Subject: Dispensing machine for our silicone moulding line

Hello,

We cast two-part silicone into open moulds that travel on trays. Today people fill them by hand, and fill and position vary. We need a Cartesian dispensing gantry with a camera, standing in the line with its own short belt. We expect to order 60 a year for our plants. It is a mid-priced machine: cost matters, but so does a shift without stoppages.

The work: trays are 384 x 284 mm, weigh up to 4 kg and may arrive 15° askew. Moulds are 38 to 55 mm tall, with up to six cavities of 95 cm³. A tray should be filled in 4 minutes, each shot within 1 mm of its cavity's centre. Every outlet must reach 500 mm along the belt and 380 mm across its middle, come within 15 mm of any mould's rim and lift 90 mm clear of the tallest. The vertical axis carries 5 kg, head included. Moves should reach 400 mm/s level and 200 mm/s vertically. Silicone arrives at the outlets at up to 10 bar, mixed one to one. If one outlet cures shut, two more must be ready, and operators must change the mixing part without tools.

The site: our belts run 877 mm above the floor at 3 m/min. The machine may take 1250 mm of the line's length, 2.0 m of depth with its operator station, and 2.1 m of height. It may weigh 400 kg dry and must roll into place. We have 230 V single phase, 1000 W at most, and air at 6 bar. The shop is dry, but silicone drips.

Operators refill from the front, at most every two hours. Their screen (VESA 100), keyboard and mouse must swing through 45°, and somebody will lean on the shelf with 200 N. The stop button must halt every drive, shut the outlets and keep the head from dropping.

Regards,
Production engineering

The designer's answer:

**What the moulds and the line ask for**

Six cavities of 95 cm³ in 240 s need at least 2.4 cm³/s. I plan 3 cm³/s: 6 × 32 s of pouring, plus about 20 s of moves, makes 3.5 minutes.

The load cases are:
- 5 kg hanging on the vertical axis, 49 N.
- About 21 kg moving across the belt: bridge 10, vertical unit 6, head 5 (estimates).
- The vertical unit and head, 11 kg, hanging in front of the bridge.
- 200 N on the operator's shelf.

**Where the mass goes**

A fixed camera in the roof finds the moulds, so the tray can stay askew. The head moves in X, Y and Z; the belt only brings trays and takes them away.

| Choice | Taken | Alternative | Why it loses |
|---|---|---|---|
| Pumps | One pair in the base | One pair on the head | 2 × (2.3 kg pump + 1.2 kg motor) = 7 kg, over the 5 kg limit |
| Spare outlets | Three valves on one pump pair | A pair for each valve | Six pumps with motors, 21 kg, though one outlet pours at a time |
| Level drives | Toothed belt, 75 mm a turn | Screw, 10 mm lead | 400 mm/s asks 2400 rpm of a stepper; the belt asks 320 |
| Y drive | Both sides, joined by a shaft | One side | 0.05 mm of play over rollers 60 mm apart becomes 0.6 mm at the far side, 720 mm away |
| Z motor | Folded over the module's top, 2:1 | Straight on the shaft | It would reach 204 mm sideways and leave 16 mm to the posts' line at the end of travel |

**One belt module, used four times**

An aluminium body 50 x 57 mm carries two hardened 10 mm rods. Six grooved rollers, three of them eccentric, run outside them and are set free of play. The belt runs in the body's channel and returns through its core. Two modules make Y, one X and one Z, with common housings, carriages and pulleys.

Travel is 560 mm in X, 508 in Y and 112 in Z. Stops at the front of the Y rods end Y 120 mm early, or the head would stand about 90 mm out of the booth. The valves sit 32 mm apart front to back, so their common field is smaller: the front valve stops 4 mm behind the belt's rear edge, the rear one 16 mm in front of its front edge. That still covers the 380 mm strip with 26 mm spare.

| Axis | Needed | Available |
|---|---|---|
| Y | 21 kg × 3.8 m/s² = 80 N | 2 N m / 11.9 mm = 168 N |
| X | 11 kg × 3.8 m/s² = 42 N | 168 N |
| Z | 49 N, or 0.29 N m at the motor | 335 N through 2:1; the 2 N m brake holds as much |

The cross shaft is 12 mm thick and 471 mm long. At 1 N m it twists 0.0044 rad, its 8 mm ends included, or 0.05 mm at the belt.

Rollers: 11 kg hangs about 100 mm in front of the X rods, which makes 10.8 N m. Over rods 42 mm apart that is 257 N a side, 86 N a roller, against 800 N axial.

X body: counted only as two 2.5 mm webs, 57 mm deep and 17 mm off the middle, I is 82,000 mm⁴. At mid-span 110 N over 720 mm bends it 0.15 mm.

**Keeping two components apart until the last moment**

Each valve has two stainless needles, one per component. They open downward by 3 mm. The stem and the seat are both 6 mm, so feed pressure hardly pushes the needle either way. A 20 mm cylinder with an 8 mm rod gives 264 mm² × 0.6 MPa = 158 N. Even the full 10 bar on the seat is only 28 N. On closing, the rising stem draws up to 84 mm³ back from the tip.

Two drilled passages run separately to the tip of a conical nose. Mixing starts in the disposable mixer, held by a finger-tight union nut. The mixer leaves sideways through an open steady bar with rubber lips.

Each pump moves 3 cm³ a turn. At 10 bar it needs 3 × 10⁻⁶ m³ × 10⁶ Pa / 2π = 0.48 N m of its motor's 2 N m.

**Belt, tanks and operator station**

Crowned drums centre a 424 mm belt on a steel bed. At 15 rpm and 77 mm effective diameter it runs 3.6 m/min. Two 12-litre tanks stand on a drawer with 550 mm travel, which brings them out in front of the booth.

The station turns on a 20 mm spindle in two bushes. 200 N on the shelf's far corner, 580 mm out, plus 15 N m from the station's own weight makes about 130 N m, or 166 MPa in the spindle (W = 785 mm³).

**Making sixty a year**

This volume favours laser cutting, folding and milling over moulds and castings. The bodies use 2.66 m of profile per machine, 160 m a year, which suits an extrusion die.

| Pieces | Material | Process and what it asks |
|---|---|---|
| Posts, rails, legs | S235 square tube | Sawn, jig-drilled, welded; vent holes |
| Walls, door, trays, drawer | DC01 sheet | Laser-cut and folded; bend radius equals thickness |
| Deck, floor, lid, foot plates | S235 plate | Laser-cut; deck and foot plates tapped |
| Module bodies and feet | 6063-T6 | Extruded, sawn; rod seats milled to size |
| Columns, belt rails | 6063-T6 slotted profile | Sawn, ends tapped |
| Housings, carriages, plates, valve blocks | 6061-T6 | Milled; bearing seats reamed in one pass |
| Pulley shafts, drum hubs | C45 | Turned |
| Needles, mixer nuts | Stainless 303 | Turned; needle stems ground |
| Tray guides, belt bed | Stainless 304 | Laser-cut and folded |
| Z belt cover, travel stops | PA12 | Sintered from powder; no tool |

Bought: motors, drivers, pumps, tanks, cylinders, rods, rollers, bearings, belts, chains, camera, lamps, computer and safety relay.

**Getting cables and silicone to a moving head**

Motor cables, sensor leads and air pass through two chains. The six silicone hoses, 11 mm each and two deep, would take 33 of the chains' 50 mm, and the cables and air line already take 38. They arch freely from a rear window, bow over its sill and draw on hanging loops behind the wall.

**Building and servicing it**

Weld and coat the booth, then fit controls, base and drawer. The conveyor goes in next, followed by columns, Y modules, bridge, Z unit and valves. Chains come before camera, door, rear panels and station; the hoses are threaded through the rear window once its wall is on. Mixers change from the front; the rear panels unscrew for the electrics.

**Check against the brief**

| Target | Verdict |
|---|---|
| Reach 500 x 380 mm, every outlet | Met, also with the head lowered to pour: 560 mm along, the full belt width across. Both tray guides are 43 mm tall: trays are 38 mm tall, and the lowest mixer tips pass 48 mm above the rails. Guides of 86 mm would stop the front mixer while the rear outlet is still about 55 mm short |
| Within 15 mm of a rim, 90 mm lift | Met: 9.5 mm above the lowest mould, 104 mm over the tallest |
| 5 kg; 400 and 200 mm/s | By calculation 500 and 250 mm/s at 400 rpm; 2 N m is the holding torque, so the motor's torque curve must still show the 0.95 N m that Y takes at speed |
| Tray in 4 minutes | 3.5 planned; flow through the mixer to be tested |
| Shot within 1 mm, askew trays | To be tested with camera calibration |
| Two spare outlets, no tools | Met: three valves, used in turn to keep their mixers fresh, with finger-tight nuts |
| 10 bar, one to one, air at 6 bar | Pumps and needles hold by calculation; the hoses have no rating yet and must suit the pumps' 20 bar; mixing ratio to be tested |
| Belt 877 mm high, 3 m/min | Met: belt top at 876.5 mm, levelled on the feet; the speed controller turns 3.6 m/min down to 3 |
| 1250 mm of length | Missed: booth and station beam take 1120 mm, but the shelf swings out to the right, which makes 1460 mm in all. May the station reach 210 mm across the front of the next belt, or must its pivot move that far left, before the opening? |
| 2.0 m deep, 2.1 m high | Met: about 1870 and 1835 mm, with station, hoses and camera cable. The front door has two leaves, which need about 1.6 m of depth to swing; a single one would need 2.13 m |
| 400 kg dry, rolls | Met on estimate: 310 kg, or 78 kg a castor on a level floor. On an uneven one two castors may carry 155 kg each, so they are rated 200 kg |
| 230 V, 1000 W | Not shown yet: 750 W of supplies at 88% efficiency, about 80 W into the belt motor and 20 W for the screen make 950 W, only 5% under the limit on guessed efficiencies; the draw at full load must be measured before release |
| Two hours a filling | Met: 34 trays in two hours take 9.7 of each tank's 12 l |
| Station swings 45°, VESA 100 | Met: 50°; the monitor head has that pattern |
| 200 N on the shelf | Spindle holds, at 166 MPa against S355's yield of 345; the post's 2 mm wall at the weld to be tested, with the pivot 254 mm in front of the booth |
| Stop function | Relay cuts drives, closes brake and valves; stopping time to be tested. Missed if a Z belt breaks, as the head then drops |
| Silicone drips | The deck covers the base's electrics, its cable ports 260 mm behind the outlets' reach; whether the needles' draw-back stops drips is to be tested |
| Mid-priced, a shift without stoppages | Not costed: parts and work must be priced first; a full shift's run is to be tested |

**Trade-offs, and what stays open**

- The front is open above the control panel, so guarding is missed. It must be settled in the risk assessment. An interlocked clear guard on the safety relay must close the front; how it opens for the mixers beside the screen, where the screen's conduit passes it, and reach through the tray hatches are still to be worked out. Its place is free: the head stays about 30 mm inside the booth, and the screen about 40 mm in front of it. With the station's pivot 100 mm further back, the screen would swing almost 60 mm into the opening. The model below doesn't yet have this guard, the air cylinder for the head, the rubber stops for X or the cut-away belt stands. Its release waits for all four, for the measured power draw and for the answer on the station's place.
- Only the controller ends X travel, 3 mm before the Z unit meets a bridge plate. Rubber stops must be added there; the travel has 30 mm to spare at each end.
- The Z brake acts through two belts; if one breaks, the head drops. An air cylinder on the Z unit, always under pressure and pushing up half as hard again as the head's 49 N, must hold it up; its place has to be worked out.
- The cylinders have no springs, so lost air removes the closing force. A check valve and a 0.1-litre reservoir on the rear wall keep enough to shut the open valve: its cylinders and tubes take about 15 cm³, which brings 5 bar down to 4.3 and leaves about 110 N a needle. Below 5 bar the regulator's switching gauge ends the pouring, before further shots use it up. How long the needles then stay shut is to be tested.
- Each bridge upright stands on a 10 mm edge. About 22 N m, a third of it from braking, over a 5 mm lever pulls 2.2 kN on each of two M5 screws, so their tightening matters.
- The belt's return run passes 0.5 mm above its stands and will rub on them if it sags. Its 10 N/m does that unless it is pulled with about 2 kN, so the stands' tops must be cut away between the rails.

design.py (build123d, millimetres) builds the pieces and their assembly, and ends with product, the parts list, where each made piece names the folder of its shop programs. Its other words: bodies: what moves as one, the first standing still; joins: how the copies of a body hold; joints: a tree, each at 0 in the pose drawn; stops: copies that meet at the end of a range; loops: pins that close a linkage; couples: gears, screws, belts and cables; cables: drawn only; order: each copy with the way it comes from, and how far; show: about six seconds of the product at work; yearly: how many are made in a year; spec: the ratings, loads, sizes and flows of such a product; drives: what moves each axis; tools: tool points with their payload. Part 1 of 5:

FILE: design.py
"""In-line vision gantry that fills moulds with two-part silicone: booth, conveyor, three belt axes, three valves, console."""
import math
from contextlib import contextmanager

from build123d import *


# Booth: a welded frame of square tube, closed by folded pans
WIDTH, DEPTH = 1080, 1000
TUBE, TUBE_WALL, HEAVY_WALL = 40, 2, 6  # legs and console beam have the heavy wall
TUBE_R = {TUBE_WALL: 4, HEAVY_WALL: 7}
INNER_W, INNER_D = WIDTH - 2 * TUBE, DEPTH - 2 * TUBE
POST_X, POST_Y = (WIDTH - TUBE) / 2, (DEPTH - TUBE) / 2
SILL_Z, WAIST_Z, MID_Z, EAVES_Z = 260, 642, 1120, 1710  # rails' centre lines
POST_L = EAVES_Z - SILL_Z + TUBE
LEG_X, LEG_L, FOOT_PLATE_T, CASTOR_IN = 440, 100, 12, 110
FLOOR_T, DECK_T, ROOF_T, BEARER_X = 3, 5, 1, 290
FLOOR_Z, DECK_Z = SILL_Z + TUBE / 2 + FLOOR_T, WAIST_Z + TUBE / 2 + DECK_T
DECK_PORTS, DECK_PORT_D = [(-440, 410), (440, 410), (-235, 410)], 60  # cable ways, the last for the mains
SHEET, PAN_DEPTH, PAN_GAP = 1.5, 25, 0.5
EDGE_BREAK = 0.25  # brushed onto the large pieces whose cut edges a hand or a hose meets
HATCH_Y, HATCH_Z = (-410, 230), (800, 1000)  # the line's way through the side walls
FRONT_H, FRONT_DEPTH = 181, 28
STOP_AT, SPEED_AT, MAINS_AT = (-360, 723), (-266, 727), (-418, 734)  # x and z on the front panel
DOOR_W, DOOR_X, DOOR_H, DOOR_DEPTH, DOOR_Z, DOOR_RIM, DOOR_GAP = 514, 258, 380, 15, 436, 38, 1  # each of two leaves, and its middle
WINDOW_T, HINGE_D, DOOR_SWING, CATCH_X, CATCH_PITCH, DOOR_PULL_X = 3, 12, 157, 60, 36, 17
REAR_SCREW_X, REAR_SCREW_DZ = (-450, 0, 450), 10
HOSE_WINDOW_W, HOSE_WINDOW_H, HOSE_SILL_Z = 570, 94, 1578
REGULATOR_AT, RESERVOIR_AT = (440, 760), (240, 760)  # behind the rear wall
INLET_AT, FAN_AT, PANEL_EARTH_AT = (180, 560), (-330, 400), (240, 560)  # on the service panel
NOTCH_X, NOTCH_Z, NOTCH_R = (264, 436), (SILL_Z - TUBE / 2, 304), 4  # the hoses' way in, open below so that the panel comes off
SPEED_PITCH, FAN_PITCH, REGULATOR_PITCH = 90, 105, 56  # screw spacings, the last two
JOIST_Y, LAMP_X, LAMP_W, LAMP_L, LAMP_T, LAMP_PITCH = 220, 265, 360, 840, 10, 340
CAMERA_Z, CAMERA_PLATE_T, CAMERA_PLATE_PITCH, CAMERA_PITCH = 1745, 4, 50, 20  # the lens ends above the joists' undersides
CAMERA_Y, CAMERA_WINDOW, ROOF_PORT_X, ROOF_PORT_D = -181, (76, 44), 60, 14  # camera and cable pass the roof
WALL_SCREW_Z, TAPPING_D, TAPPING_L, TAPPING_PILOT = (992, 1040, 1088), 4.2, 9.5, 3.3  # the walls' flanges beside the hatches

# Control box behind the front panel, and the mains' way across the deck
BOX_X, BOX_BACK, BOX_Z, BOX_T, BOX_LID_T = (-440, -215), -335, 788, 5, 8
GLANDS, GLAND_D, GLAND_PITCH = [(x, z) for z in (692, 722) for x in (-315, -285, -255)], 16, 1.5
HAND_HOLE_AT, HAND_HOLE, HAND_COVER, HAND_COVER_T, HAND_COVER_HOLES = (-370, -407), (80, 90), (114, 102), 2, (49, 32)
DUCT_X, DUCT_Y, DUCT_W, DUCT_T, DUCT_SCREW_Y = DECK_PORTS[2][0], (-220, 360), 40, 1.5, (-190, 70, 330)
STOP_DEPTH, DECK_CLIP_AT = 47, (456, 280)

# Belt module: x along the travel, y across, z up from the body's underside
BODY_W, BODY_H, CHANNEL_W, CHANNEL_Z = 50, 57, 27, 36
ROD_D, ROD_Y, ROD_Z, ROD_LIP_Y = 10, 21, 50, 20
PORT_Y, PORT_Z = 20, 5.5  # screw ports
SIDE_SLOT_Z, BASE_SLOT_Y, SLOT6_LIP, NUT_PITCH = 16, 10, 1.8, 50  # slot 6 for M5 nuts
HOUSING_W, HOUSING_SEAT = 58, 35
HOUSING_OUTLINE = [(0, 0), (42, 0), (55, 33), (52, 49), (37, 58), (0, 58)]
RIB_PITCH, GROOVE_W, GROOVE_DEPTH, GROOVES = 6, 3, 1.2, 5
AXLE_X, AXLE_Z, ROOM_DEPTH, LEAD_IN = 28, 35, 43, 0.3
BEARING_D, BEARING_B, SHAFT_D, BEARING_Y = 19, 5, 10, 27  # flanged bearing F6800; y of its outer face
BEARING_SEAT = BEARING_D - 0.02  # pressed in
ROD_SEAT, RAW_ROD_SEAT = ROD_D + 0.04, ROD_D - 0.6  # milled out of the extruded groove; retaining compound fills the play
SLIP = 0.02  # shafts slide into their inner rings, and retaining compound fills this play
STUB_D, STUB_END, FLAT, STUB_FLAT_L = 8, 50, 0.5, 14
BELT_W, BELT_PITCH, TEETH = 20, 5, 15  # HTD 5M
LEAD = BELT_PITCH * TEETH
HTD = {5: (1.17, 0.57, 2.0), 3: (0.8, 0.38, 1.15)}  # by pitch: back outside and land inside the pitch line, tooth height
BELT_LAND_Z = AXLE_Z + LEAD / math.tau - HTD[BELT_PITCH][1]
CARRIAGE_L, CARRIAGE_W, SKIRT_Z, CEILING_Z, CARRIAGE_Z = 110, 96, 34, 58, 66
ROLLER_X, ROLLER_Y, ROLLER_D, ROLLER_B, ROLLER_GAP, ECCENTRIC = (-30, 0, 30), 34.5, 22, 10, 0.5, 0.5
STUD_D, STUD_L, STUD_NUT_ROOM, ROLLER_FLOOR_Z = 6, 10.3, (16, 4), ROD_Z + ROLLER_B / 2 + ROLLER_GAP
TABLE_X, TABLE_Y = 46, 36  # the carriage's four M5 holes
END_T, END_GAP, END_SCREW_Y, END_SCREW_Z = 3, 0.5, (16, 30), (CEILING_Z + CARRIAGE_Z) / 2
CLAMP_TEETH, CLAMP_TAKE_UP, CLAMP_W, CLAMP_LOW, CLAMP_SCREW_Y = 6, 4.5, 26, CHANNEL_Z + 1, 7  # belt clamps under the carriage
CLAMP_L, CLAMP_SLIT, TOOTH_GAP_D, TOOTH_GAP_Z = CLAMP_TEETH * BELT_PITCH, 1.8, 3.2, BELT_LAND_Z - 0.6  # for HTD 5M
CLAMP_SLIT_DEPTH = (CLAMP_W + BELT_W) / 2
BELT_ANCHOR_L, BELT_ANCHOR_W, BELT_ANCHOR_T, BELT_ANCHOR_PITCH, BELT_ANCHOR_SUNK = 36, 25, 8, 20, 4.5
CLAMP_SCREW_Z = CEILING_Z - BELT_ANCHOR_T / 2
BELT_CLAMP_X = (-(BELT_ANCHOR_L + CLAMP_L) / 2 - CLAMP_TAKE_UP, (BELT_ANCHOR_L + CLAMP_L) / 2)  # the first sets the tension, the second is drawn home
BUMPER_D, BUMPER_L, FLAG_X, FLAG_SCREW_Z, SWITCH_PITCH = 18, 8, 44, (50, 60), 26
BRACKET_L, BRACKET_SEAT, BRACKET_HOLES = 45, 33.5, [(x, z) for x in (-17, 17) for z in (-13, 5)]  # from the pulley's axis
NEMA, NEMA_PITCH, NEMA_PILOT, NEMA_SHAFT, NEMA_FLANGE = 57, 47.14, 38.1, 21, 5  # NEMA 23
REGISTER_D, REGISTER = NEMA_PILOT + 0.1, 2.5
MOTOR_L, BRAKE_MOTOR_L, COUPLING_L, SHAFT_GAP = 98, 130, 30, 3
STAGE_TEETH, STAGE_PITCH, STAGE_C, STAGE_BELT_W = (40, 20), 3, 60.75, 9  # Z stage with belt 213-3M
STAGE_T, STAGE_SUNK, STAGE_BELT_Z, COVER_H, COVER_SCREWS = 8, 4.5, 15, 22, [(22, -24), (22, 24)]
STAGE_SLIDE = (-5, 1)  # the motor goes in to let the belt over the flanges, and out to tighten it
STAGE_NUT_SLOT = (7.2, 5)  # width and depth: it holds an M4 nut by its flats
FOOT_L, FOOT_RISE, FOOT_T, FOOT_WEB, FOOT_SCREW_Y, FOOT_PITCH = 70, 12, 8, 6, 41, 305

# Gantry
SPAN, Y_LENGTH, X_LENGTH, Z_LENGTH = 720, 760, 900, 244
SLOTTED, SLOT8_LIP = 40, 4.5  # profile 40 x 80, slot 8, M8 cores
COLUMN_Y = (-440, 255)
SUPPORT_W, SUPPORT_T, SUPPORT_Y, SUPPORT_Z = 100, 12, (-470, 330), 1040
COLUMN_L = SUPPORT_Z - SUPPORT_T - DECK_Z
SHORT_COLUMN_L = SUPPORT_Z - SUPPORT_T - BOX_Z  # the front left one stands on the control box
SUPPORT_EDGE_HOLES = (-444, -84)  # M4
P_CLIP_Z, P_CLIP_EYE = 930, (-14, 0, 5.5)  # holds the Y motor's cable on its column
Y_MIDDLE, BRIDGE_Z, Z_MIDDLE = -56, 1182, 1288  # the modules' middles
X_NOW, Y_NOW, Z_NOW = -75, -55, 1272
PLATE_T, SUNK, UPRIGHT_BACK, UPRIGHT_H, UPRIGHT_PITCH = 10, 5.5, 30, 76, 44
BRIDGE_PLATE_Z = SUPPORT_Z + FOOT_RISE + CARRIAGE_Z
BRIDGE_Y = Y_NOW + UPRIGHT_BACK
BACK_PLATE_Y = BRIDGE_Y - CARRIAGE_Z
HEAD_PLATE_Y = BACK_PLATE_Y - PLATE_T - CARRIAGE_Z
BACK_PLATE_TOP, BACK_TOP_PITCH, Z_NUTS = 1455, 30, [(-BASE_SLOT_Y, 1275), (BASE_SLOT_Y, 1355)]
HEAD_W, HEAD_Z, STEADY_Z, STEADY_W, STEADY_PITCH = 86, (1128, 1370), 1135, 26, 17
STEADY_SLOT, STEADY_FLARE, KEEPER_T, KEEPER_GAP = 14.3, 20, 3, 13  # the mixers go in sideways, past rubber lips
Y_STROKE, Z_STROKE = (length - CARRIAGE_L - 2 * (END_T + BUMPER_L) for length in (Y_LENGTH, Z_LENGTH))  # from bumper to bumper, that of Y before its travel stops
X_OVERRUN = 3  # the Z unit hangs between the bridge plates, and stops so far short of each
X_STROKE = SPAN - CARRIAGE_W - HOUSING_W - 2 * X_OVERRUN
X_RANGE, Y_RANGE, Z_RANGE = ((middle - stroke / 2, middle + stroke / 2) for middle, stroke in ((-X_NOW, X_STROKE), (Y_MIDDLE - Y_NOW, Y_STROKE), (Z_MIDDLE - Z_NOW, Z_STROKE)))
Y_STOP_L = 120  # stops at the front of the Y rods keep the head inside the booth
Y_RANGE = (Y_RANGE[0] + Y_STOP_L, Y_RANGE[1])
X_HOME, Y_HOME, Z_HOME = X_STROKE / 2, Y_STROKE / 2 + 2, Z_STROKE / 2  # along the modules; each flag stays in its beam up to the stop

# Cable chains, 25 x 50 inside
LINK_PITCH, LINK_H, LINK_W, LINK_INSIDE, LINK_PIN, LINK_BEND = 45, 35, 62, 50, 14, 52
LINKS, BEND_LINKS = 23, 5.7  # in all, and in the bow
ANCHOR_X, ANCHOR_PITCH, TRAY_T = 28, 30, 2
X_TRAY_Z = BRIDGE_PLATE_Z + PLATE_T + UPRIGHT_H
X_CHAIN_START = (-304, 31, X_TRAY_Z + TRAY_T + LINK_H / 2)
X_CHAIN_END = (X_NOW, X_CHAIN_START[1], BACK_PLATE_TOP - LINK_H / 2)
Y_CHAIN_START = (-444, -405, SUPPORT_Z - SUPPORT_T + LINK_H / 2)
Y_CHAIN_END = (Y_CHAIN_START[0], 85, X_TRAY_Z - LINK_H / 2)
Y_TRAY_SCREWS, HANGER_T, ISLAND_AT, ISLAND_PITCH = [(-38, y) for y in (-280, -130, 150)], 3, (-18, -48), 56

# Valve: origin on top of the gland plate, x across its two needles
VALVES, VALVE_W, VALVE_D, VALVE_Z = 3, 64, 32, 1370
FLUID_H, GLAND_PLATE_T, OUTLET_H, YOKE_H, CYLINDER_H, CYLINDER_W = 52, 5, 20, 27, 33, 31.6
CORD, STEM_GROOVE, FACE_RING, FACE_GROOVE = 1.5, (8.4, 2), 12, (15, 1.15)  # O-rings 6 x 1.5 and 12 x 1.5; diameter and depth
NEEDLE_X, NEEDLE_D, SEAT_Z, NEEDLE_TOP, NEEDLE_LIFT = 16, 6, -47, 14, 3  # bore, seat and stroke
NEEDLE_WAIST, POPPET_D, POPPET_Z, POPPET_SLOT, POPPET_ROOM = 3.6, 7.5, -51, 1.5, 10
INLET_Z, CLAMP_X, CLAMP_Z, TIE, OUTLET_SCREW = -41, 7.5, -30, 11.5, (26, 10)
G18, G18_PITCH, G18_CORE = 9.73, 0.907, 8.8  # G1/8
AIR_PORTS = [(-7, 6), (7, 27)]  # across and up the cylinder's side: shut, open
NUT_THREAD, NUT_THREAD_PITCH, NUT_GAP, NUT_L, NUT_AF, NUT_BORE, NUT_THREAD_L, NUT_FLOOR = 20, 1.5, 4, 22, 25, 14.5, 13, 3
NOSE_L, CONE_L, CONE_D, MOUTH_X, MOUTH_D, PASSAGE_D, PLUG_L = 14, 8, (15, 11), 2.8, 3.6, 3.3, 4  # bell-mouth mixer on a cone 1 : 2
MIXER_D, MIXER_L, MIXER_ELEMENTS, BELL_D, BELL_H = 14, 318, 30, 18.2, 8
ELBOW_OUT, ELBOW_UP, ELBOW_TILT, AIR_OUT, AIR_UP = 53, 56, (50, 50, 0), 10, 17

# Conveyor
RAIL_L, RAIL_Y, RAIL_Z = 910, (-400, 80), 837
RAIL_TOP, BELT_Y, RAIL_GAP = RAIL_Z + SLOTTED, sum(RAIL_Y) / 2, RAIL_Y[1] - RAIL_Y[0] - SLOTTED
DRUM_D, DRUM_BORE, DRUM_L, HUB_L, JOURNAL_D, FLAT_BELT_T = 75, 67, 434, 15, 12, 2
FLAT_BELT_W, CROWN, CROWN_L = 424, 0.5, 110  # both drums fall off toward their ends, which centres the belt
DRUM_OUT, TAKE_UP, TAKE_UP_SLOT, BLOCK_L, TONGUE_L, TONGUE_T, TONGUE_SCREW = 22, 12, 20, 44, 54, 9, 25
THRUST_BOLT_L, THRUST_HEAD = 16, (13, 5.3)  # ISO 4017 M8 in the rails' cores: the take-up screws push on their heads
DRUM_BEARING_D, JOURNAL_L, DRIVE_JOURNAL_L, DRIVE_FLAT_L, GEARBOX_T, GEARBOX_HOLES = 28, 9, 85, 36, 50, (15, 32)
DRUM_BEARING_SEAT, DRUM_PLAY = DRUM_BEARING_D - 0.02, 0.6  # the play outlasts the folded bed's scatter
BED_L, BED_T, BED_SCREW_X, STAND_X, STAND_T, STAND_W, STAND_SCREW = 860, 2, 300, 200, 3, 44, 26
GUIDE_H, SENSOR_X, SENSOR_Z, SENSOR_SCREW, SENSOR_PITCH = 43, 226, 22, 25, 25.4
GUIDE_SLOT_END, GUIDE_TURN = -409, 6  # the short guide starts behind the long one's face and leads inward
LONG_GUIDE = dict(x=(-170, 20), foot=(-170, 20), y=-381, slots=(-152, -85, -18))
SHORT_GUIDE = dict(x=(20, 190), foot=(85, 190), y=-365, slots=(110, 172))
TRAY_AT, TRAY_TURN, TRAY_FEED = (25, -165), 15, 260
LARGE_MASTER, LARGE_MASTER_AT, SMALL_MASTER, SMALL_MASTERS_AT = (200, 195, 55, 2), (34, 1), (100, 100, 38, 1), [(-117, -34), (-117, 67)]
CAVITY_D, CAVITY_DEPTH, CAVITY_PITCH, MASTER_HOLE = 82, 20, 96, 14

# Console: origin on the pivot, on top of its plate, the shelf toward -y
PIVOT_X, PIVOT_Y, CONSOLE_Z, CONSOLE_TURN, SWIVEL = POST_X + 2 * TUBE, -754, 896, -40, (0, 50)
BEAM_L, DISC_D, DISC_T, STOP_R = -PIVOT_Y - POST_Y + TUBE, 40, 3, 42
SLEEVE_L, SPINDLE_D, SPINDLE_PLAY, SPINDLE_THREAD_L = 80, 20, 0.04, 22
BUSH_D, BUSH_PRESS, BUSH_L, BUSH_FLANGE, BUSH_LEAD_IN = 23, 0.04, 20, (30, 1.5), 1  # wrapped bushes ISO 3547
SPRING_D, SPRING_T, SPRING_H, SPRING_WASHER = (20.4, 40), 1, 1.5, (44, 4)  # disc springs DIN 2093 C 40, 2.3 high when free
ARM_W, ARM_H, ARM_Y, ARM_T, ARM_STEP_L, ARM_STEP_ANGLE = 132, 36, (-336, 62), 3, 29, 50
SPINDLE_HEAD = (28, ARM_H + 1)
PIVOT_PLATE_L, PIVOT_PLATE_T = 130, 8
BEAM_TOP = CONSOLE_Z - PIVOT_PLATE_T - DISC_T
MAST_Y, MAST_Z, MAST_FLANGE = 80, (64, 440), 48
CHEEK_Y, CHEEK_TOP, CHEEK_HOLE = (MAST_Y + 10, MAST_Y + 58), 250, 5.8  # ISO 273 coarse
CHEEK_FOOT = [(CHEEK_Y[0], 62), (ARM_Y[1], ARM_H), (ARM_Y[1], -6), (MAST_Y + 22, -6), (CHEEK_Y[1], 38)]  # y and z
ARM_EAR = [(ARM_Y[1] - 2 * ARM_T, ARM_H - 3 * ARM_T), (ARM_Y[1] - 2 * ARM_T, 0), (MAST_Y + 22, 0), (MAST_Y + 54, 38), (MAST_Y + 54, 61), (MAST_Y + 30, 61), (MAST_Y + 20, ARM_H - 3 * ARM_T)]
MAST_SCREWS, ARM_SCREWS = [(MAST_Y + 35, z) for z in (124, 152, 198)], [(MAST_Y + 6, 14), (MAST_Y + 42, 49)]  # y and z, through each cheek
MOUNT_REACH, MOUNT_PITCH, MOUNT_T, MOUNT_KNUCKLE, VESA = 16, (24, 64), 3, (20, 24), 100  # the monitor's swivel head, VESA 100, M4
SCREEN_W, SCREEN_H, SCREEN_DEPTH, SCREEN_Z, SCREEN_TURN = 540, 322, 55, 391, -8
SHELF_W, SHELF_D, SHELF_T, SHELF_LIP, SHELF_AT, HANDLE_PITCH = 600, 240, 2, 25, (-56, -340, 76), 160
RISER_L, RISER_Y = 400, (ARM_Y[0] + 6, ARM_Y[0] + 100)  # the step from the arm up to the shelf
KEYBOARD_AT, MOUSE_AT = (-105, 0), (235, 22)
MOUSE_ROWS = [(-56, 12, 6, 8), (-47, 23, 9, 17), (-30, 30, 13, 26), (-8, 31, 15, 31), (16, 29, 16, 29), (38, 29, 15, 23), (56, 26, 12, 15)]  # y, half width, seam, crown
MOUSE_GRIP, MOUSE_RIBS, MOUSE_WHEEL = [(22, 17), (-22, 16), (-18, 24), (-2, 27), (14, 25)], (18, 20, 22, 24), (18, 6, 34, 19)  # wheel: diameter, width, y, z

# Base
PANEL_Y, PANEL_X, PANEL_H, PANEL_T = 290, (-470, 260), 322, 2
PANEL_SCREWS = [(x, PANEL_Y - 25) for x in (-440, -170, 200)]
UPPER_ROW, LOWER_ROW = 520, 370
DRIVER_X, DRIVER_PITCH = [-430 + 45 * k for k in range(5)], 112
BOARD_X, BOARD_W, BOARD_H, BOARD_T, BOARD_HOLES, BOARD_ROW, STANDOFF = -130, 130, 80, 1.6, (60, 35), 32, 8
BOARD_PLUGS = {"TRAY": (-47, 1), "Y_HOME": (-33, 1), "X_HOME": (-19, 1), "Z_HOME": (-5, 1), "VALVES": (28, 1), "BRAKE": (46, 1),
               "SUPPLY": (-45, -1), "SAFE": (-28, -1), "RELAY": (-11, -1), "CARD": (20, -1), "READY": (46, -1)}  # x and row
DIN_X, DIN_L, DIN_PITCH, DIN_UNIT_X = 88, 290, 270, (190, 146, 111, 50, -12)  # top-hat rail EN 60715, 35 x 7.5
SUPPLY_48, SUPPLY_24 = dict(x=-335, size=(225, 124, 41), pitch=150), dict(x=-110, size=(159, 97, 30), pitch=78)
PC_X, PC_PITCH = 125, 220
TANK_AT, TANK_D, TANK_H, TANK_PITCH = [(-270, -130), (50, -130)], 280, 235, 310
DRAWER_AT, DRAWER_W, DRAWER_D, DRAWER_H, DRAWER_T, DRAWER_GRIP = (-110, -130, FLOOR_Z + 10), 632, 380, 42, 3, 26
RUNNER_W, RUNNER_H, RUNNER_L, RUNNER_TRAVEL, RUNNER_Z = 26, 28, 530, 550, FLOOR_Z + 37  # telescopic rail, size 28
SLIDER_L, SLIDER_W, SLIDER_H, SLIDER_HOLES = 230, 10, 15, (-80, 0, 80)
RUNNER_Y, ANGLE_W, ANGLE_H, ANGLE_SCREW = -185, 40, 52, 26
PUMP_AT, PUMP_H, PUMP_PITCH = [(300, 100), (400, 100)], 40, 76

CLEAR = {3: 3.4, 4: 4.5, 5: 5.5, 6: 6.6, 8: 9}  # ISO 273
PITCH = {3: 0.5, 4: 0.7, 5: 0.8, 6: 1, 8: 1.25, 12: 1.75, 16: 2}
CORE = {3: 2.5, 4: 3.3, 5: 4.2, 6: 5, 8: 6.8, 12: 10.2, 16: 14}
CAP_HEAD = {3: (5.5, 2.5), 4: (7, 3), 5: (8.5, 4), 6: (10, 5), 8: (13, 6)}  # ISO 4762: diameter, key
BUTTON_HEAD = {3: (5.7, 2), 4: (7.6, 2.5), 5: (9.5, 3), 6: (10.5, 4), 8: (14, 5)}  # ISO 7380
CLINCH_HOLE, CLINCH_BODY = {4: 5.4, 5: 6.4}, {4: 7.9, 5: 8.7}  # self-clinching nuts
RIVET_NUT_HOLE = 7  # blind rivet nut M5
RIVET_NUT_D = 5  # thread
RIVET_NUT_BODY = 6.9  # body diameter
RIVET_NUT_HEAD = 7.9  # head diameter
RIVET_NUT_HT = 0.6  # head thickness
RIVET_NUT_L = 12.5  # whole length before setting
RIVET_NUT_TL = 5.5  # threaded length, at the far end
RIVET_NUT_NECK = 5.6  # bore of the thin-walled neck

X, Y, Z = Vector(1, 0, 0), Vector(0, 1, 0), Vector(0, 0, 1)
ORIGIN, BOTH, CUT = (0, 0, 0), (-1, 1), Mode.SUBTRACT
STANDING = (Align.CENTER, Align.CENTER, Align.MIN)


# ---------------------------------------------------------------- Features that many pieces share

def at(point, z=Z, x=None):
    """A place: its origin, and the ways of its z and x."""
    return Location(Plane(point, (Y if abs(z.X) > 0.9 else X) if x is None else x, z))


def corners(a, b):
    return [(i * a, j * b) for i in BOTH for j in BOTH]


def pad(xs, ys, zs, mode=Mode.ADD):
    with Locations((sum(xs) / 2, sum(ys) / 2, sum(zs) / 2)):
        Box(abs(xs[1] - xs[0]), abs(ys[1] - ys[0]), abs(zs[1] - zs[0]), mode=mode)


def bosses(d, length, way, points, mode=Mode.ADD):
    with Locations(*[at(p, way) for p in points]):
        Cylinder(d / 2, length, align=STANDING, mode=mode)


def holes(d, depth, way, points):
    bosses(d, depth, way, points, CUT)


def tapped(m, depth, way, points):
    """Blind threads, drilled three pitches deeper."""
    holes(m, depth, way, points)
    holes(CORE[m], depth + 3 * PITCH[m], way, points)


def counterbored(m, depth, sunk, way, points):
    holes(CLEAR[m], depth, way, points)
    holes(CAP_HEAD[m][0] + 0.5, sunk, way, points)


def lead_in(d, way, point, size=LEAD_IN):
    with Locations(at(point, way)):
        Cone(d / 2 + size, d / 2, size, align=STANDING, mode=CUT)


def hexagon(across, length, way, point, mode=Mode.ADD):
    with BuildSketch(Plane(at(point, way))) as section:
        RegularPolygon(across / 2, 6, major_radius=False)
    extrude(section.sketch, length, mode=mode)


def turned(*outline):
    """Revolves an outline of (radius, z) about z."""
    with BuildSketch(Plane.XZ) as section:
        Polygon(*outline, align=None)
    revolve(section.sketch, Axis.Z)


def plate(xs, ys, z, t, radius=0):
    with BuildSketch(Plane.XY.offset(z)) as outline:
        with Locations((sum(xs) / 2, sum(ys) / 2)):
            Rectangle(xs[1] - xs[0], ys[1] - ys[0])
        if radius:
            fillet(outline.vertices(), radius)
    extrude(outline.sketch, t)


def centred(size, middle=0):
    return middle - size / 2, middle + size / 2


def flange(middle, length, out, up, height, t):
    """A square bend of inside radius t. It starts at middle, on the sheet's outer face, runs out and turns up to height."""
    with BuildSketch(Plane(middle, out, out.cross(up))) as section:
        with Locations((0, 2 * t)):
            Circle(2 * t)
            Circle(t, mode=CUT)
        Rectangle(2 * t, 2 * t, align=Align.MIN, mode=Mode.INTERSECT)
        with Locations((t, 2 * t)):
            Rectangle(t, height - 2 * t, align=Align.MIN)
    extrude(section.sketch, length / 2, both=True)


def slanted_flange(middle, length, out, up, leg, angle, t):
    """The same, bent by less than a right angle, with a straight leg."""
    with BuildSketch(Plane(Vector(middle) + 2 * t * up, out, out.cross(up))) as section:
        Circle(2 * t)
        Circle(t, mode=CUT)
        Polygon((0, 0), (0, -3 * t), (3 * t * math.tan(math.radians(angle)), -3 * t), align=None, mode=Mode.INTERSECT)
        with Locations(Rot(0, 0, angle) * Pos(0, -2 * t)):
            Rectangle(leg, t, align=Align.MIN)
    extrude(section.sketch, length / 2, both=True)


def pan(width, height, depth, t=SHEET):
    """A sheet on z = 0 with all four edges folded up."""
    w, h = width - 4 * t, height - 4 * t
    plate(centred(w), centred(h), 0, t)
    for s in BOTH:
        flange((s * w / 2, 0, 0), h - t, s * X, Z, depth, t)
        flange((0, s * h / 2, 0), w - t, s * Y, Z, depth, t)


def break_edges(sheet, t, size, is_pan=False):
    """Breaks the cut edges on both sides of a sheet piece, all but those of its screw holes and of a pan's closed corners."""
    normals, corner = {}, sheet.bounding_box().max
    for face in sheet.faces():
        for edge in face.edges():
            middle = edge @ 0.5
            in_corner = is_pan and max(corner.X - abs(middle.X), corner.Y - abs(middle.Y)) < 4 * t
            if abs(edge.length - t) > 0.01 and not in_corner and not (edge.is_closed and edge.radius < 5):
                normals.setdefault(edge, []).append(face.normal_at(middle))
    if size:
        chamfer([edge for edge, (a, b) in normals.items() if abs(a.dot(b)) < 0.1], size)


def tube(length, wall=TUBE_WALL, edge=0):
    """Square tube along x, about its middle; edge is the break on ends that stay open."""
    with BuildSketch(Plane.YZ) as section:
        RectangleRounded(TUBE, TUBE, TUBE_R[wall])
        RectangleRounded(TUBE - 2 * wall, TUBE - 2 * wall, TUBE_R[wall] - wall, mode=CUT)
    ends = extrude(section.sketch, length / 2, both=True).faces().filter_by(Axis.X)
    if edge:
        chamfer(ends.edges(), edge)


def mirrored(half):
    """A whole outline from its right half."""
    return [*half, *[(-u, v) for u, v in reversed(half)]]


# ---------------------------------------------------------------- Booth

def vented_tube(length, wall=TUBE_WALL):
    with BuildPart() as part:
        tube(length, wall)
        holes(3.5, wall, Z, [(0, 0, -TUBE / 2)])  # vent for welding
    return part.part


def make_post(edge=EDGE_BREAK):
    with BuildPart() as part:
        tube(POST_L, edge=edge)
    return part.part


def make_front_post(edge=EDGE_BREAK):
    with BuildPart() as part:
        tube(POST_L, edge=edge)
        holes(TAPPING_PILOT, TUBE_WALL, Y, [(z - (SILL_Z + EAVES_Z) / 2, -TUBE / 2, 0) for z in WALL_SCREW_Z])
    return part.part


def make_leg():
    return vented_tube(LEG_L, HEAVY_WALL)


def make_front_rail():
    return vented_tube(INNER_W)


def make_catch_rail():
    with BuildPart() as part:
        tube(INNER_W)
        holes(RIVET_NUT_HOLE, TUBE_WALL, Z, [(a + b, 0, -TUBE / 2) for a, b in corners(CATCH_X, CATCH_PITCH / 2)])
    return part.part


def make_side_rail():
    return vented_tube(INNER_D)


def make_rear_rail():
    with BuildPart() as part:
        tube(INNER_W)
        holes(RIVET_NUT_HOLE, TUBE_WALL, -Y, [(x, TUBE / 2, s * REAR_SCREW_DZ) for x in REAR_SCREW_X for s in BOTH])
    return part.part


def make_joist():
    with BuildPart() as part:  # carries lamps and camera
        tube(INNER_W)
        holes(RIVET_NUT_HOLE, TUBE_WALL, Z, [(a + b, 0, -TUBE / 2) for a, b in corners(LAMP_X, LAMP_PITCH / 2)])
        holes(RIVET_NUT_HOLE, TUBE_WALL, -Y, [(x, TUBE / 2, 0) for x in centred(CAMERA_PLATE_PITCH)])
    return part.part


def make_foot_plate():
    with BuildPart() as part:
        plate(centred(60), (-30, CASTOR_IN + 30), 0, FOOT_PLATE_T, 8)
        holes(16, FOOT_PLATE_T, Z, [ORIGIN])
        holes(12, FOOT_PLATE_T, Z, [(0, CASTOR_IN, 0)])
    return part.part


def notched_plate(t):
    """A plate that laps onto a ring of rails and clears the posts."""
    with BuildSketch() as outline:
        Rectangle(INNER_W + 20, INNER_D + 18)
        with Locations(*corners(POST_X, POST_Y)):
            Rectangle(TUBE + 8, TUBE + 8, mode=CUT)
    extrude(outline.sketch, t)


TANK_SCREWS = [(x, y) for x, middle in TANK_AT for y in centred(TANK_PITCH, middle)]
FLOOR_SLIDER_Y, DRAWER_SLIDER_Y = centred(RUNNER_TRAVEL / 2, RUNNER_Y)
ANGLE_SCREWS = [(DRAWER_AT[0] + s * (DRAWER_W / 2 + RUNNER_W + ANGLE_SCREW), FLOOR_SLIDER_Y + y) for s in BOTH for y in SLIDER_HOLES]
HAND_COVER_SCREWS = [(HAND_HOLE_AT[0] + x, HAND_HOLE_AT[1] + y) for x, y in corners(*HAND_COVER_HOLES)]
DUCT_SCREWS = [(DUCT_X, y) for y in DUCT_SCREW_Y]
PUMP_SCREWS = [(x, y + 30) for middle, y in PUMP_AT for x in centred(PUMP_PITCH, middle)]
COLUMN_SCREWS = [(a + b, y) for a, b in corners(SPAN / 2, SLOTTED / 2) for y in COLUMN_Y]
LID_SCREWS = [(x, y) for x, y in COLUMN_SCREWS if x < BOX_X[1] and y < BOX_BACK]
DECK_SCREWS = [p for p in COLUMN_SCREWS if p not in LID_SCREWS]
STAND_SCREWS = [(x, BELT_Y + y) for x, y in corners(STAND_X - STAND_SCREW, 180)]
FLOOR_NUTS, FRAME_EARTH_AT = ANGLE_SCREWS + PUMP_SCREWS + PANEL_SCREWS, (235, 420)


def make_floor():
    with BuildPart() as part:
        notched_plate(FLOOR_T)
        holes(CLINCH_HOLE[5], FLOOR_T, Z, [(x, y, 0) for x, y in FLOOR_NUTS])
        holes(CLINCH_HOLE[4], FLOOR_T, Z, [(*FRAME_EARTH_AT, 0)])
    return part.part


def make_deck():
    with BuildPart() as part:
        notched_plate(DECK_T)
        holes(CLEAR[8], DECK_T, Z, [(x, y, 0) for x, y in DECK_SCREWS])
        holes(5, DECK_T, Z, [(x, y, 0) for x, y in STAND_SCREWS + HAND_COVER_SCREWS + DUCT_SCREWS])
        holes(6, DECK_T, Z, [(*DECK_CLIP_AT, 0)])
        holes(DECK_PORT_D, DECK_T, Z, [(x, y, 0) for x, y in DECK_PORTS])
        with BuildSketch():  # the way into the control box
            with Locations(HAND_HOLE_AT):
                RectangleRounded(*HAND_HOLE, 4)
        extrude(amount=DECK_T, mode=CUT)
    return part.part


BOX_FRONT = SHEET + PAN_GAP - DEPTH / 2


def make_control_box():
    """With the front panel, the deck and its lid it shuts in the backs of switch, stop button and speed controller."""
    xs, zs = (BOX_X[0] + 2 * BOX_T, BOX_X[1] - 2 * BOX_T), (DECK_Z, BOX_Z - BOX_LID_T)
    with BuildPart() as part:
        pad(xs, (BOX_BACK - BOX_T, BOX_BACK), zs)
        for s, x in zip(BOTH, xs):
            flange((x, BOX_BACK, sum(zs) / 2), zs[1] - zs[0], s * X, -Y, BOX_BACK - BOX_FRONT, BOX_T)
        holes(GLAND_D, BOX_T, -Y, [(x, BOX_BACK, z) for x, z in GLANDS])
    return part.part


def make_box_lid():
    with BuildPart() as part:  # set back from the walls for the weld
        plate((BOX_X[0] + 2, BOX_X[1] - 2), (BOX_FRONT, BOX_BACK - 2), -BOX_LID_T, BOX_LID_T)
        fillet(part.edges().filter_by(Axis.Z).group_by(Axis.Y)[-1], 2 * BOX_T - 2)
        holes(CLEAR[8], BOX_LID_T, -Z, [(x, y, 0) for x, y in LID_SCREWS])
    return part.part


def make_box_cover():
    with BuildPart() as part:
        plate(centred(HAND_COVER[0]), centred(HAND_COVER[1]), -HAND_COVER_T, HAND_COVER_T, 5)
        holes(CLEAR[5], HAND_COVER_T, -Z, [(x, y, 0) for x, y in corners(*HAND_COVER_HOLES)])
    return part.part


def make_drawer():
    with BuildPart() as part:  # brings both tanks out in front of the booth, to be filled and opened
        pan(DRAWER_W, DRAWER_D, DRAWER_H, DRAWER_T)
        holes(CLINCH_HOLE[5], DRAWER_T, Z, [(x - DRAWER_AT[0], y - DRAWER_AT[1], 0) for x, y in TANK_SCREWS])
        holes(CLEAR[5], DRAWER_T, Y, [(x, -DRAWER_D / 2, DRAWER_GRIP) for x in centred(HANDLE_PITCH)])
        for s in BOTH:
            holes(CLEAR[5], DRAWER_T, -s * X, [(s * DRAWER_W / 2, DRAWER_SLIDER_Y + y - DRAWER_AT[1], RUNNER_Z - DRAWER_AT[2]) for y in SLIDER_HOLES])
    return part.part


def make_runner_angle():
    with BuildPart() as part:
        pad((-DRAWER_T, 0), centred(SLIDER_L), (2 * DRAWER_T, ANGLE_H))
        flange((0, 0, 2 * DRAWER_T), SLIDER_L, -Z, -X, ANGLE_W, DRAWER_T)
        holes(CLEAR[5], DRAWER_T, Z, [(-ANGLE_SCREW, y, 0) for y in SLIDER_HOLES])
        holes(CLEAR[5], DRAWER_T, -X, [(0, y, RUNNER_Z - FLOOR_Z) for y in SLIDER_HOLES])
    return part.part


def make_roof(edge=EDGE_BREAK):
    with BuildPart() as part:
        plate(centred(WIDTH - 10), centred(DEPTH - 10), 0, ROOF_T, 4)
        with BuildSketch():
            with Locations((0, CAMERA_Y)):
                RectangleRounded(*CAMERA_WINDOW, 3)
        extrude(amount=ROOF_T, mode=CUT)
        holes(ROOF_PORT_D, ROOF_T, Z, [(ROOF_PORT_X, CAMERA_Y, 0)])
        break_edges(part.part, ROOF_T, edge)
    return part.part


def pan_height(low, high):
    return high - low - TUBE - PAN_GAP


def pan_middle(low, high):
    return low + TUBE / 2 + pan_height(low, high) / 2


def side_pan(low, high, hatch=0, edge=0):
    """The wall between two side rails; hatch is the way of the booth's y along the pan's x."""
    with BuildPart() as part:
        pan(INNER_D - 2 * PAN_GAP, pan_height(low, high), PAN_DEPTH)
        if hatch:
            with BuildSketch():
                with Locations((hatch * sum(HATCH_Y) / 2, sum(HATCH_Z) / 2 - pan_middle(low, high))):
                    RectangleRounded(HATCH_Y[1] - HATCH_Y[0], HATCH_Z[1] - HATCH_Z[0], 5)
            extrude(amount=SHEET, mode=CUT)
            holes(CLEAR[4], SHEET, hatch * X, [(hatch * (PAN_GAP - INNER_D / 2), z - pan_middle(low, high), TUBE / 2) for z in WALL_SCREW_Z])
        break_edges(part.part, SHEET, edge, is_pan=True)
    return part.part


def make_lower_wall():
    return side_pan(SILL_Z, WAIST_Z)


def make_entry_wall(edge=EDGE_BREAK):
    return side_pan(WAIST_Z, MID_Z, 1, edge)


def make_exit_wall(edge=EDGE_BREAK):
    return side_pan(WAIST_Z, MID_Z, -1, edge)


def make_upper_wall():
    return side_pan(MID_Z, EAVES_Z)


FRONT_Z = WAIST_Z + TUBE / 2 + FRONT_H / 2


def make_front_panel():
    with BuildPart() as part:  # seen from inside: its x is the booth's -x
        pan(INNER_W - 2 * PAN_GAP, FRONT_H, FRONT_DEPTH)
        with BuildSketch():
            with Locations((-STOP_AT[0], STOP_AT[1] - FRONT_Z)):
                Circle(22.3 / 2)  # IEC 60947-5-1, 22 mm
            with Locations((-MAINS_AT[0], MAINS_AT[1] - FRONT_Z)):
                Rectangle(22, 28.5)  # rocker switch 31 x 25
            with Locations((-SPEED_AT[0], SPEED_AT[1] - FRONT_Z)):
                Rectangle(53, 81)  # speed controller 60 x 100
                with GridLocations(0, SPEED_PITCH, 1, 2):
                    Circle(CLINCH_HOLE[4] / 2)
        extrude(amount=SHEET, mode=CUT)
    return part.part


def make_door(edge=EDGE_BREAK):
    with BuildPart() as part:
        pan(DOOR_W, DOOR_H, DOOR_DEPTH)
        with BuildSketch():
            RectangleRounded(DOOR_W - 2 * DOOR_RIM, DOOR_H - 2 * DOOR_RIM, 3)
            with Locations(*[(DOOR_X - DOOR_PULL_X, y) for y in centred(HANDLE_PITCH)]):
                Circle(CLEAR[5] / 2)
        extrude(amount=SHEET, mode=CUT)
        break_edges(part.part, SHEET, edge, is_pan=True)
    return part.part


def make_window():
    with BuildPart() as part:
        plate(centred(DOOR_W - 2 * DOOR_RIM + 30), centred(DOOR_H - 2 * DOOR_RIM + 30), 0, WINDOW_T, 5)
    return part.part


REAR_WALL_SCREWS = [(x, z + REAR_SCREW_DZ) for x in REAR_SCREW_X for z in (WAIST_Z, EAVES_Z)]
SERVICE_SCREWS = [(x, z - REAR_SCREW_DZ) for x in REAR_SCREW_X for z in (SILL_Z, WAIST_Z)]


def make_rear_wall(edge=EDGE_BREAK):
    with BuildPart() as part:  # x and y are the booth's x and z
        plate(centred(WIDTH - 10), (WAIST_Z + 1, EAVES_Z + TUBE / 2), 0, SHEET, 4)
        with BuildSketch():
            with Locations((0, HOSE_SILL_Z + HOSE_WINDOW_H / 2)):
                SlotOverall(HOSE_WINDOW_W, HOSE_WINDOW_H)
            with Locations(*REAR_WALL_SCREWS):
                Circle(CLEAR[5] / 2)
            with Locations(REGULATOR_AT, RESERVOIR_AT):
                with GridLocations(REGULATOR_PITCH, 0, 2, 1):
                    Circle(CLEAR[4] / 2)
        extrude(amount=SHEET, mode=CUT)
        break_edges(part.part, SHEET, edge)
    return part.part


def make_service_panel(edge=EDGE_BREAK):
    with BuildPart() as part:
        plate(centred(WIDTH - 10), (SILL_Z - TUBE / 2, WAIST_Z - 1), 0, SHEET, 4)
        with BuildSketch():
            with Locations(*SERVICE_SCREWS):
                Circle(CLEAR[5] / 2)
            with Locations(INLET_AT):
                Rectangle(27.4, 31.4)  # fused inlet IEC 60320 C14
            with Locations(PANEL_EARTH_AT):
                Circle(CLEAR[4] / 2)
            with Locations((sum(NOTCH_X) / 2, NOTCH_Z[0])):
                RectangleRounded(NOTCH_X[1] - NOTCH_X[0], 2 * (NOTCH_Z[1] - NOTCH_Z[0]), NOTCH_R)
            with Locations(FAN_AT):
                with GridLocations(0, 9, 1, 10):
                    SlotOverall(90, 5)
                with GridLocations(FAN_PITCH, FAN_PITCH, 2, 2):
                    Circle(CLEAR[4] / 2)
            with Locations((60, FAN_AT[1])):
                with GridLocations(100, 9, 2, 10):
                    SlotOverall(90, 5)
        extrude(amount=SHEET, mode=CUT)
        break_edges(part.part, SHEET, edge)
    return part.part


def make_camera_plate():
    with BuildPart() as part:
        plate(centred(70), (-14, CAMERA_Z - EAVES_Z + 12), 0, CAMERA_PLATE_T, 5)
        holes(CLEAR[5], CAMERA_PLATE_T, Z, [(x, 0, 0) for x in centred(CAMERA_PLATE_PITCH)])
        holes(CLEAR[3], CAMERA_PLATE_T, Z, [(x, CAMERA_Z - EAVES_Z, 0) for x in centred(CAMERA_PITCH)])
    return part.part


DRIVER_SCREWS = [(x, z) for x in DRIVER_X for z in centred(DRIVER_PITCH, UPPER_ROW)]
DIN_SCREWS = [(x, UPPER_ROW) for x in centred(DIN_PITCH, DIN_X)]
PC_SCREWS = [(x, LOWER_ROW) for x in centred(PC_PITCH, PC_X)]
SUPPLY_SCREWS = [(x, LOWER_ROW) for s in (SUPPLY_48, SUPPLY_24) for x in centred(s["pitch"], s["x"])]
BOARD_SCREWS = [(BOARD_X + x, UPPER_ROW + z) for x, z in corners(*BOARD_HOLES)]
EARTH_AT = (235, 585)
PANEL_NUTS = DRIVER_SCREWS + DIN_SCREWS + PC_SCREWS + [EARTH_AT]


def make_mounting_plate():
    with BuildPart() as part:  # carries the electrics on its rear face, y = 0
        pad(PANEL_X, (-PANEL_T, 0), (FLOOR_Z + 2 * PANEL_T, FLOOR_Z + PANEL_H - 2 * PANEL_T))
        flange((sum(PANEL_X) / 2, 0, FLOOR_Z + 2 * PANEL_T), PANEL_X[1] - PANEL_X[0], -Z, -Y, 40, PANEL_T)
        flange((sum(PANEL_X) / 2, 0, FLOOR_Z + PANEL_H - 2 * PANEL_T), PANEL_X[1] - PANEL_X[0], Z, -Y, 20, PANEL_T)
        holes(CLEAR[5], PANEL_T, Z, [(x, y - PANEL_Y, FLOOR_Z) for x, y in PANEL_SCREWS])
        holes(CLINCH_HOLE[4], PANEL_T, -Y, [(x, 0, z) for x, z in PANEL_NUTS])
        holes(CLEAR[4], PANEL_T, -Y, [(x, 0, z) for x, z in SUPPLY_SCREWS])
        holes(4.2, PANEL_T, -Y, [(x, 0, z) for x, z in BOARD_SCREWS])  # clinch standoffs M3
    return part.part


# ---------------------------------------------------------------- Conveyor and gantry supports

def slotted_section():
    """Profile 40 x 80, slot 8."""
    slot = mirrored([(4.8, -12.2), (10, -7), (10, -SLOT8_LIP), (4.1, -SLOT8_LIP), (4.1, 1)])
    half = SLOTTED / 2
    with BuildSketch() as section:
        RectangleRounded(2 * SLOTTED, SLOTTED, 2)
        with Locations(*[Location((x, y), 90 - math.copysign(90, y)) for x, y in corners(half, half)], *[Location((s * SLOTTED, 0), -s * 90) for s in BOTH]):
            Polygon(*slot, align=None, mode=CUT)
        Polygon(*mirrored([(7.5, -17), (7.5, -10), (12.2, -5), (12.2, 5), (7.5, 10), (7.5, 17)]), align=None, mode=CUT)
        with Locations(*corners(SLOTTED - 5, half - 5)):
            RectangleRounded(5, 5, 1, mode=CUT)
        with GridLocations(SLOTTED, 0, 2, 1):
            Circle(CORE[8] / 2, mode=CUT)
    return section.sketch


def column(length):
    with BuildPart() as part:
        extrude(slotted_section(), length)
        for z, way in ((0, Z), (length, -Z)):
            holes(8, 22, way, [(x, 0, z) for x in centred(SLOTTED)])
    return part.part


def make_column():
    return column(COLUMN_L)


def make_short_column():
    return column(SHORT_COLUMN_L)


def make_conveyor_rail():
    with BuildPart() as part:
        extrude(slotted_section(), RAIL_L)
        holes(8, THRUST_BOLT_L + 3, Z, [(x, 0, 0) for x in centred(SLOTTED)])
    return part.part


FOOT_X = (-FOOT_PITCH, 0, FOOT_PITCH)
FOOT_SCREWS = [(x, Y_MIDDLE + foot + y) for foot in FOOT_X for x, y in corners(FOOT_SCREW_Y, NUT_PITCH / 2)]


def make_support_plate():
    with BuildPart() as part:
        plate(centred(SUPPORT_W), SUPPORT_Y, -SUPPORT_T, SUPPORT_T)
        ends = [(x, y, 0) for x in centred(SLOTTED) for y in COLUMN_Y]
        holes(CLEAR[8], SUPPORT_T, -Z, ends)
        holes(15, 5, -Z, ends)
        holes(5, SUPPORT_T, -Z, [(x, y, 0) for x, y in FOOT_SCREWS + Y_TRAY_SCREWS])
        tapped(4, 4, X, [(-SUPPORT_W / 2, y, -SUPPORT_T / 2) for y in SUPPORT_EDGE_HOLES])
    return part.part


def make_bearing_block():
    """Origin on the rail's end and inner face; the tongue lies on the rail's outer face."""
    with BuildPart() as part:
        with BuildSketch(Plane.XZ):
            with Locations(((BLOCK_L - TONGUE_L) / 2, 0)):
                RectangleRounded(BLOCK_L + TONGUE_L, 2 * SLOTTED, 4)
        extrude(amount=-SLOTTED - TONGUE_T)
        pad((-TONGUE_L, 0), (0, SLOTTED), centred(2 * SLOTTED), CUT)
        with BuildSketch(Plane.XZ):
            with Locations(*[(-TONGUE_SCREW - TAKE_UP_SLOT / 2, z) for z in centred(SLOTTED)]):
                SlotCenterToCenter(TAKE_UP_SLOT, CLEAR[8])
        extrude(amount=-SLOTTED - TONGUE_T, mode=CUT)
        for d, depth in ((DRUM_BEARING_SEAT, 8), (22, 10), (14, SLOTTED + TONGUE_T)):  # bearing 6001, N7
            holes(d, depth, Y, [(DRUM_OUT, 0, 0)])
        lead_in(DRUM_BEARING_SEAT, Y, (DRUM_OUT, 0, 0))
        holes(8, 16, X, [(0, SLOTTED / 2, z) for z in centred(SLOTTED)])  # take-up screws
        holes(CLEAR[8], BLOCK_L - 16, -X, [(BLOCK_L, SLOTTED / 2, z) for z in centred(SLOTTED)])
        tapped(5, 12, -Y, [(DRUM_OUT + x, SLOTTED + TONGUE_T, z) for x, z in corners(*GEARBOX_HOLES)])
    return part.part


DRUM_SEAT = [(DRUM_BORE / 2 + r, DRUM_L / 2 - depth) for r, depth in ((0.5, 0), (0, 1), (0, HUB_L), (-1, HUB_L))]
DRUM_CROWN = [(DRUM_D / 2 - CROWN, DRUM_L / 2), (DRUM_D / 2, DRUM_L / 2 - CROWN_L)]


def make_drum_shell():
    half = [*reversed(DRUM_CROWN), *DRUM_SEAT]
    with BuildPart() as part:
        turned(*half, *[(r, -z) for r, z in reversed(half)])
    return part.part


HUB_FLANGE_R, HUB_FLANGE_T = DRUM_D / 2 - CROWN, 2  # the shoulder that the hub is pressed up to, flush with the shell
HUB_PLUG = [(DRUM_BORE / 2 - 1, -HUB_L), (DRUM_BORE / 2 + 0.035, 2 - HUB_L), (DRUM_BORE / 2 + 0.035, 0), (HUB_FLANGE_R, 0)]  # 0.07 tight in the shell


def hub_outline(journal):
    """From the journal's end to the flange."""
    r, shoulder = (JOURNAL_D - SLIP) / 2, (RAIL_GAP - DRUM_L - DRUM_PLAY) / 2
    return [(r - 0.5, shoulder + journal), (r, shoulder + journal - 0.5), (r, shoulder), (8, shoulder), (8, HUB_FLANGE_T)]

def drum_hub(journal, flat=0):
    outline = hub_outline(journal)
    end = outline[0][1]
    with BuildPart() as part:
        turned((0, end), *outline, (HUB_FLANGE_R, HUB_FLANGE_T), *reversed(HUB_PLUG), (0, -HUB_L))
        if flat:
            pad((JOURNAL_D / 2 - 1, JOURNAL_D), centred(JOURNAL_D), (end - flat, end), CUT)
    return part.part


def make_drum_hub():
    return drum_hub(JOURNAL_L)


def make_drive_hub():
    return drum_hub(DRIVE_JOURNAL_L, DRIVE_FLAT_L)


def make_slider_bed():
    top = DRUM_D / 2
    with BuildPart() as part:
        plate(centred(BED_L), centred(RAIL_GAP - 4 * BED_T), top - BED_T, BED_T)
        for s in BOTH:
            flange((0, s * (RAIL_GAP / 2 - 2 * BED_T), top), BED_L, s * Y, -Z, 30, BED_T)
            holes(CLEAR[6], BED_T, -s * Y, [(x, s * RAIL_GAP / 2, SLOTTED / 2) for x in centred(2 * BED_SCREW_X)])
    return part.part


def make_conveyor_stand():
    height, length = RAIL_Z - SLOTTED - DECK_Z, RAIL_GAP + 2 * SLOTTED
    with BuildPart() as part:
        pad((-STAND_T, 0), centred(length), (2 * STAND_T, height - 2 * STAND_T))
        flange((0, 0, 2 * STAND_T), length, -Z, -X, STAND_W, STAND_T)
        flange((0, 0, height - 2 * STAND_T), length, Z, -X, STAND_W, STAND_T)
        holes(CLEAR[5], STAND_T, Z, [(-STAND_SCREW, y - BELT_Y, 0) for _, y in STAND_SCREWS[:2]])
        holes(CLEAR[6], STAND_T, -Z, [(-STAND_SCREW, y - BELT_Y, height) for y in RAIL_Y])
    return part.part


def tray_guide(x, foot, y, slots, free_end):
    with BuildPart() as part:
        with BuildSketch(Plane.XZ.offset(-y)) as fence:
            with Locations((x[0], 4 * SHEET)):
                Rectangle(x[1] - x[0], GUIDE_H - 4 * SHEET, align=Align.MIN)
            fillet(fence.vertices().group_by(Axis.Y)[-1].sort_by(Axis.X)[free_end], 8)
        extrude(amount=SHEET)
        flange((sum(foot) / 2, y - 2 * SHEET, 0), foot[1] - foot[0], Y, Z, 4 * SHEET, SHEET)
        plate(foot, (RAIL_Y[0] - SLOTTED / 2 - 2, y - 2 * SHEET), 0, SHEET)
        with BuildSketch():
            with Locations(*[(s, (y - 16 + GUIDE_SLOT_END) / 2) for s in slots]):
                SlotCenterToCenter(y - 16 - GUIDE_SLOT_END, CLEAR[6], rotation=90)
        extrude(amount=SHEET, mode=CUT)
    return part.part


def make_long_guide():
    return tray_guide(**LONG_GUIDE, free_end=0)


def make_short_guide():
    return tray_guide(**SHORT_GUIDE, free_end=-1)


def make_sensor_bracket():
    with BuildPart() as part:
        plate((2 * SHEET, 36), centred(22), 0, SHEET)
        flange((2 * SHEET, 0, 0), 22, -X, Z, 40, SHEET)
        holes(CLEAR[6], SHEET, Z, [(SENSOR_SCREW, 0, 0)])
        holes(CLEAR[3], SHEET, X, [(0, 0, z) for z in centred(SENSOR_PITCH, SENSOR_Z)])
    return part.part


# ---------------------------------------------------------------- Belt module

def module_section(seat=ROD_SEAT):
    slot = mirrored([(3.5, -6.5), (5.5, -4.5), (5.5, -SLOT6_LIP), (3.1, -SLOT6_LIP), (3.1, 1)])
    side = BODY_W / 2
    with BuildSketch() as section:
        Polygon(*mirrored([(side, 0), (side, 30), (ROD_LIP_Y, 33), (ROD_LIP_Y, 38), (23.5, 41), (23.5, 44), (ROD_LIP_Y, 44), (ROD_LIP_Y, BODY_H),
                           (CHANNEL_W / 2, BODY_H), (CHANNEL_W / 2, CHANNEL_Z)]), align=None)
        with Locations((0, 21.5)):
            RectangleRounded(32, 24, 3, mode=CUT)  # the belt's way back
        for s in BOTH:
            with Locations(Location((s * side, SIDE_SLOT_Z), -s * 90), Location((s * BASE_SLOT_Y, 0), 180)):
                Polygon(*slot, align=None, mode=CUT)
            with Locations((s * ROD_Y, ROD_Z)):
                Circle(seat / 2, mode=CUT)
            with Locations((s * PORT_Y, PORT_Z)):
                Circle(CORE[5] / 2, mode=CUT)
    return section.sketch


def module_body(length):
    with BuildPart() as part:
        extrude(Plane.YZ * module_section(), length / 2, both=True)
        for s in BOTH:
            holes(5, 13, -s * X, [(s * length / 2, y, PORT_Z) for y in centred(2 * PORT_Y)])
    return part.part


def make_y_body():
    return module_body(Y_LENGTH)


def make_x_body():
    return module_body(X_LENGTH)


def make_z_body():
    return module_body(Z_LENGTH)


HOUSING_SCREWS = [(s * y, z) for s in BOTH for y, z in ((ROD_Y, ROD_Z), (PORT_Y, PORT_Z))]
GROOVE_Y = [RIB_PITCH * (k - (GROOVES - 1) / 2) for k in range(GROOVES)]


def groove_bottom():
    """The housing's outline from its foot to its seat, GROOVE_DEPTH further in."""
    points = [Vector(p) for p in HOUSING_OUTLINE]
    sides = [(b - a).normalized() for a, b in zip(points, points[1:] + points[:1])]
    depths = [0, *[GROOVE_DEPTH] * (len(sides) - 2), 0]
    return [tuple(p + (v * e - u * f) / u.cross(v).Z)[:2] for p, u, v, e, f in zip(points[1:], sides, sides[1:], depths, depths[1:])]


def make_end_housing():
    side = HOUSING_W / 2
    with BuildPart() as part:
        with BuildSketch(Plane.XZ):
            Polygon(*HOUSING_OUTLINE, align=None)
        extrude(amount=side, both=True)
        with BuildSketch(*[Plane.XZ.offset(y) for y in GROOVE_Y]):
            Polygon(*groove_bottom(), (0, 80), (80, 80), (80, 0), align=None)
        extrude(amount=GROOVE_W / 2, both=True, mode=CUT)
        with BuildSketch(Plane.YZ):  # the pulley's room
            with Locations((0, AXLE_Z)):
                RectangleRounded(32, 30, 5.5)
        extrude(amount=ROOM_DEPTH, mode=CUT)
        with BuildSketch(Plane.YZ.offset(HOUSING_SEAT)):  # corners cut back for the screws' heads
            with Locations(*[(y + math.copysign(10, y), z + math.copysign(10, z - AXLE_Z)) for y, z in HOUSING_SCREWS]):
                RectangleRounded(30, 30, 5)
        extrude(amount=25, mode=CUT)
        holes(CLEAR[5], HOUSING_SEAT, X, [(0, y, z) for y, z in HOUSING_SCREWS])
        holes(BEARING_SEAT, HOUSING_W, Y, [(AXLE_X, -side, AXLE_Z)])  # N7, in line
        for s in BOTH:
            holes(22, side - BEARING_Y + 1, -s * Y, [(AXLE_X, s * side, AXLE_Z)])
            lead_in(BEARING_SEAT, -s * Y, (AXLE_X, s * (BEARING_Y - 1), AXLE_Z))
        tapped(4, 8, Y, [(AXLE_X + x, -side, AXLE_Z + z) for x, z in BRACKET_HOLES])  # either end can take the motor
    return part.part


CLIP_GROOVE_D, CLIP_GROOVE_W, PULLEY_FLAT_L = 9.6, 1.1, 12  # DIN 471, 10 x 1


def shaft_outline(stub):
    """From the circlip's end to the collar, along z about the pulley's middle."""
    r, end = (SHAFT_D - SLIP) / 2, BEARING_Y + 3
    nose = [(STUB_D / 2 - 0.5, STUB_END), (STUB_D / 2, STUB_END - 0.5), (STUB_D / 2, end)] if stub else []
    return [*nose, (r - 0.5, end), (r, end - 0.5), (r, -BEARING_Y), (r + 1.2, -BEARING_Y), (r + 1.2, -BEARING_Y - 2)]
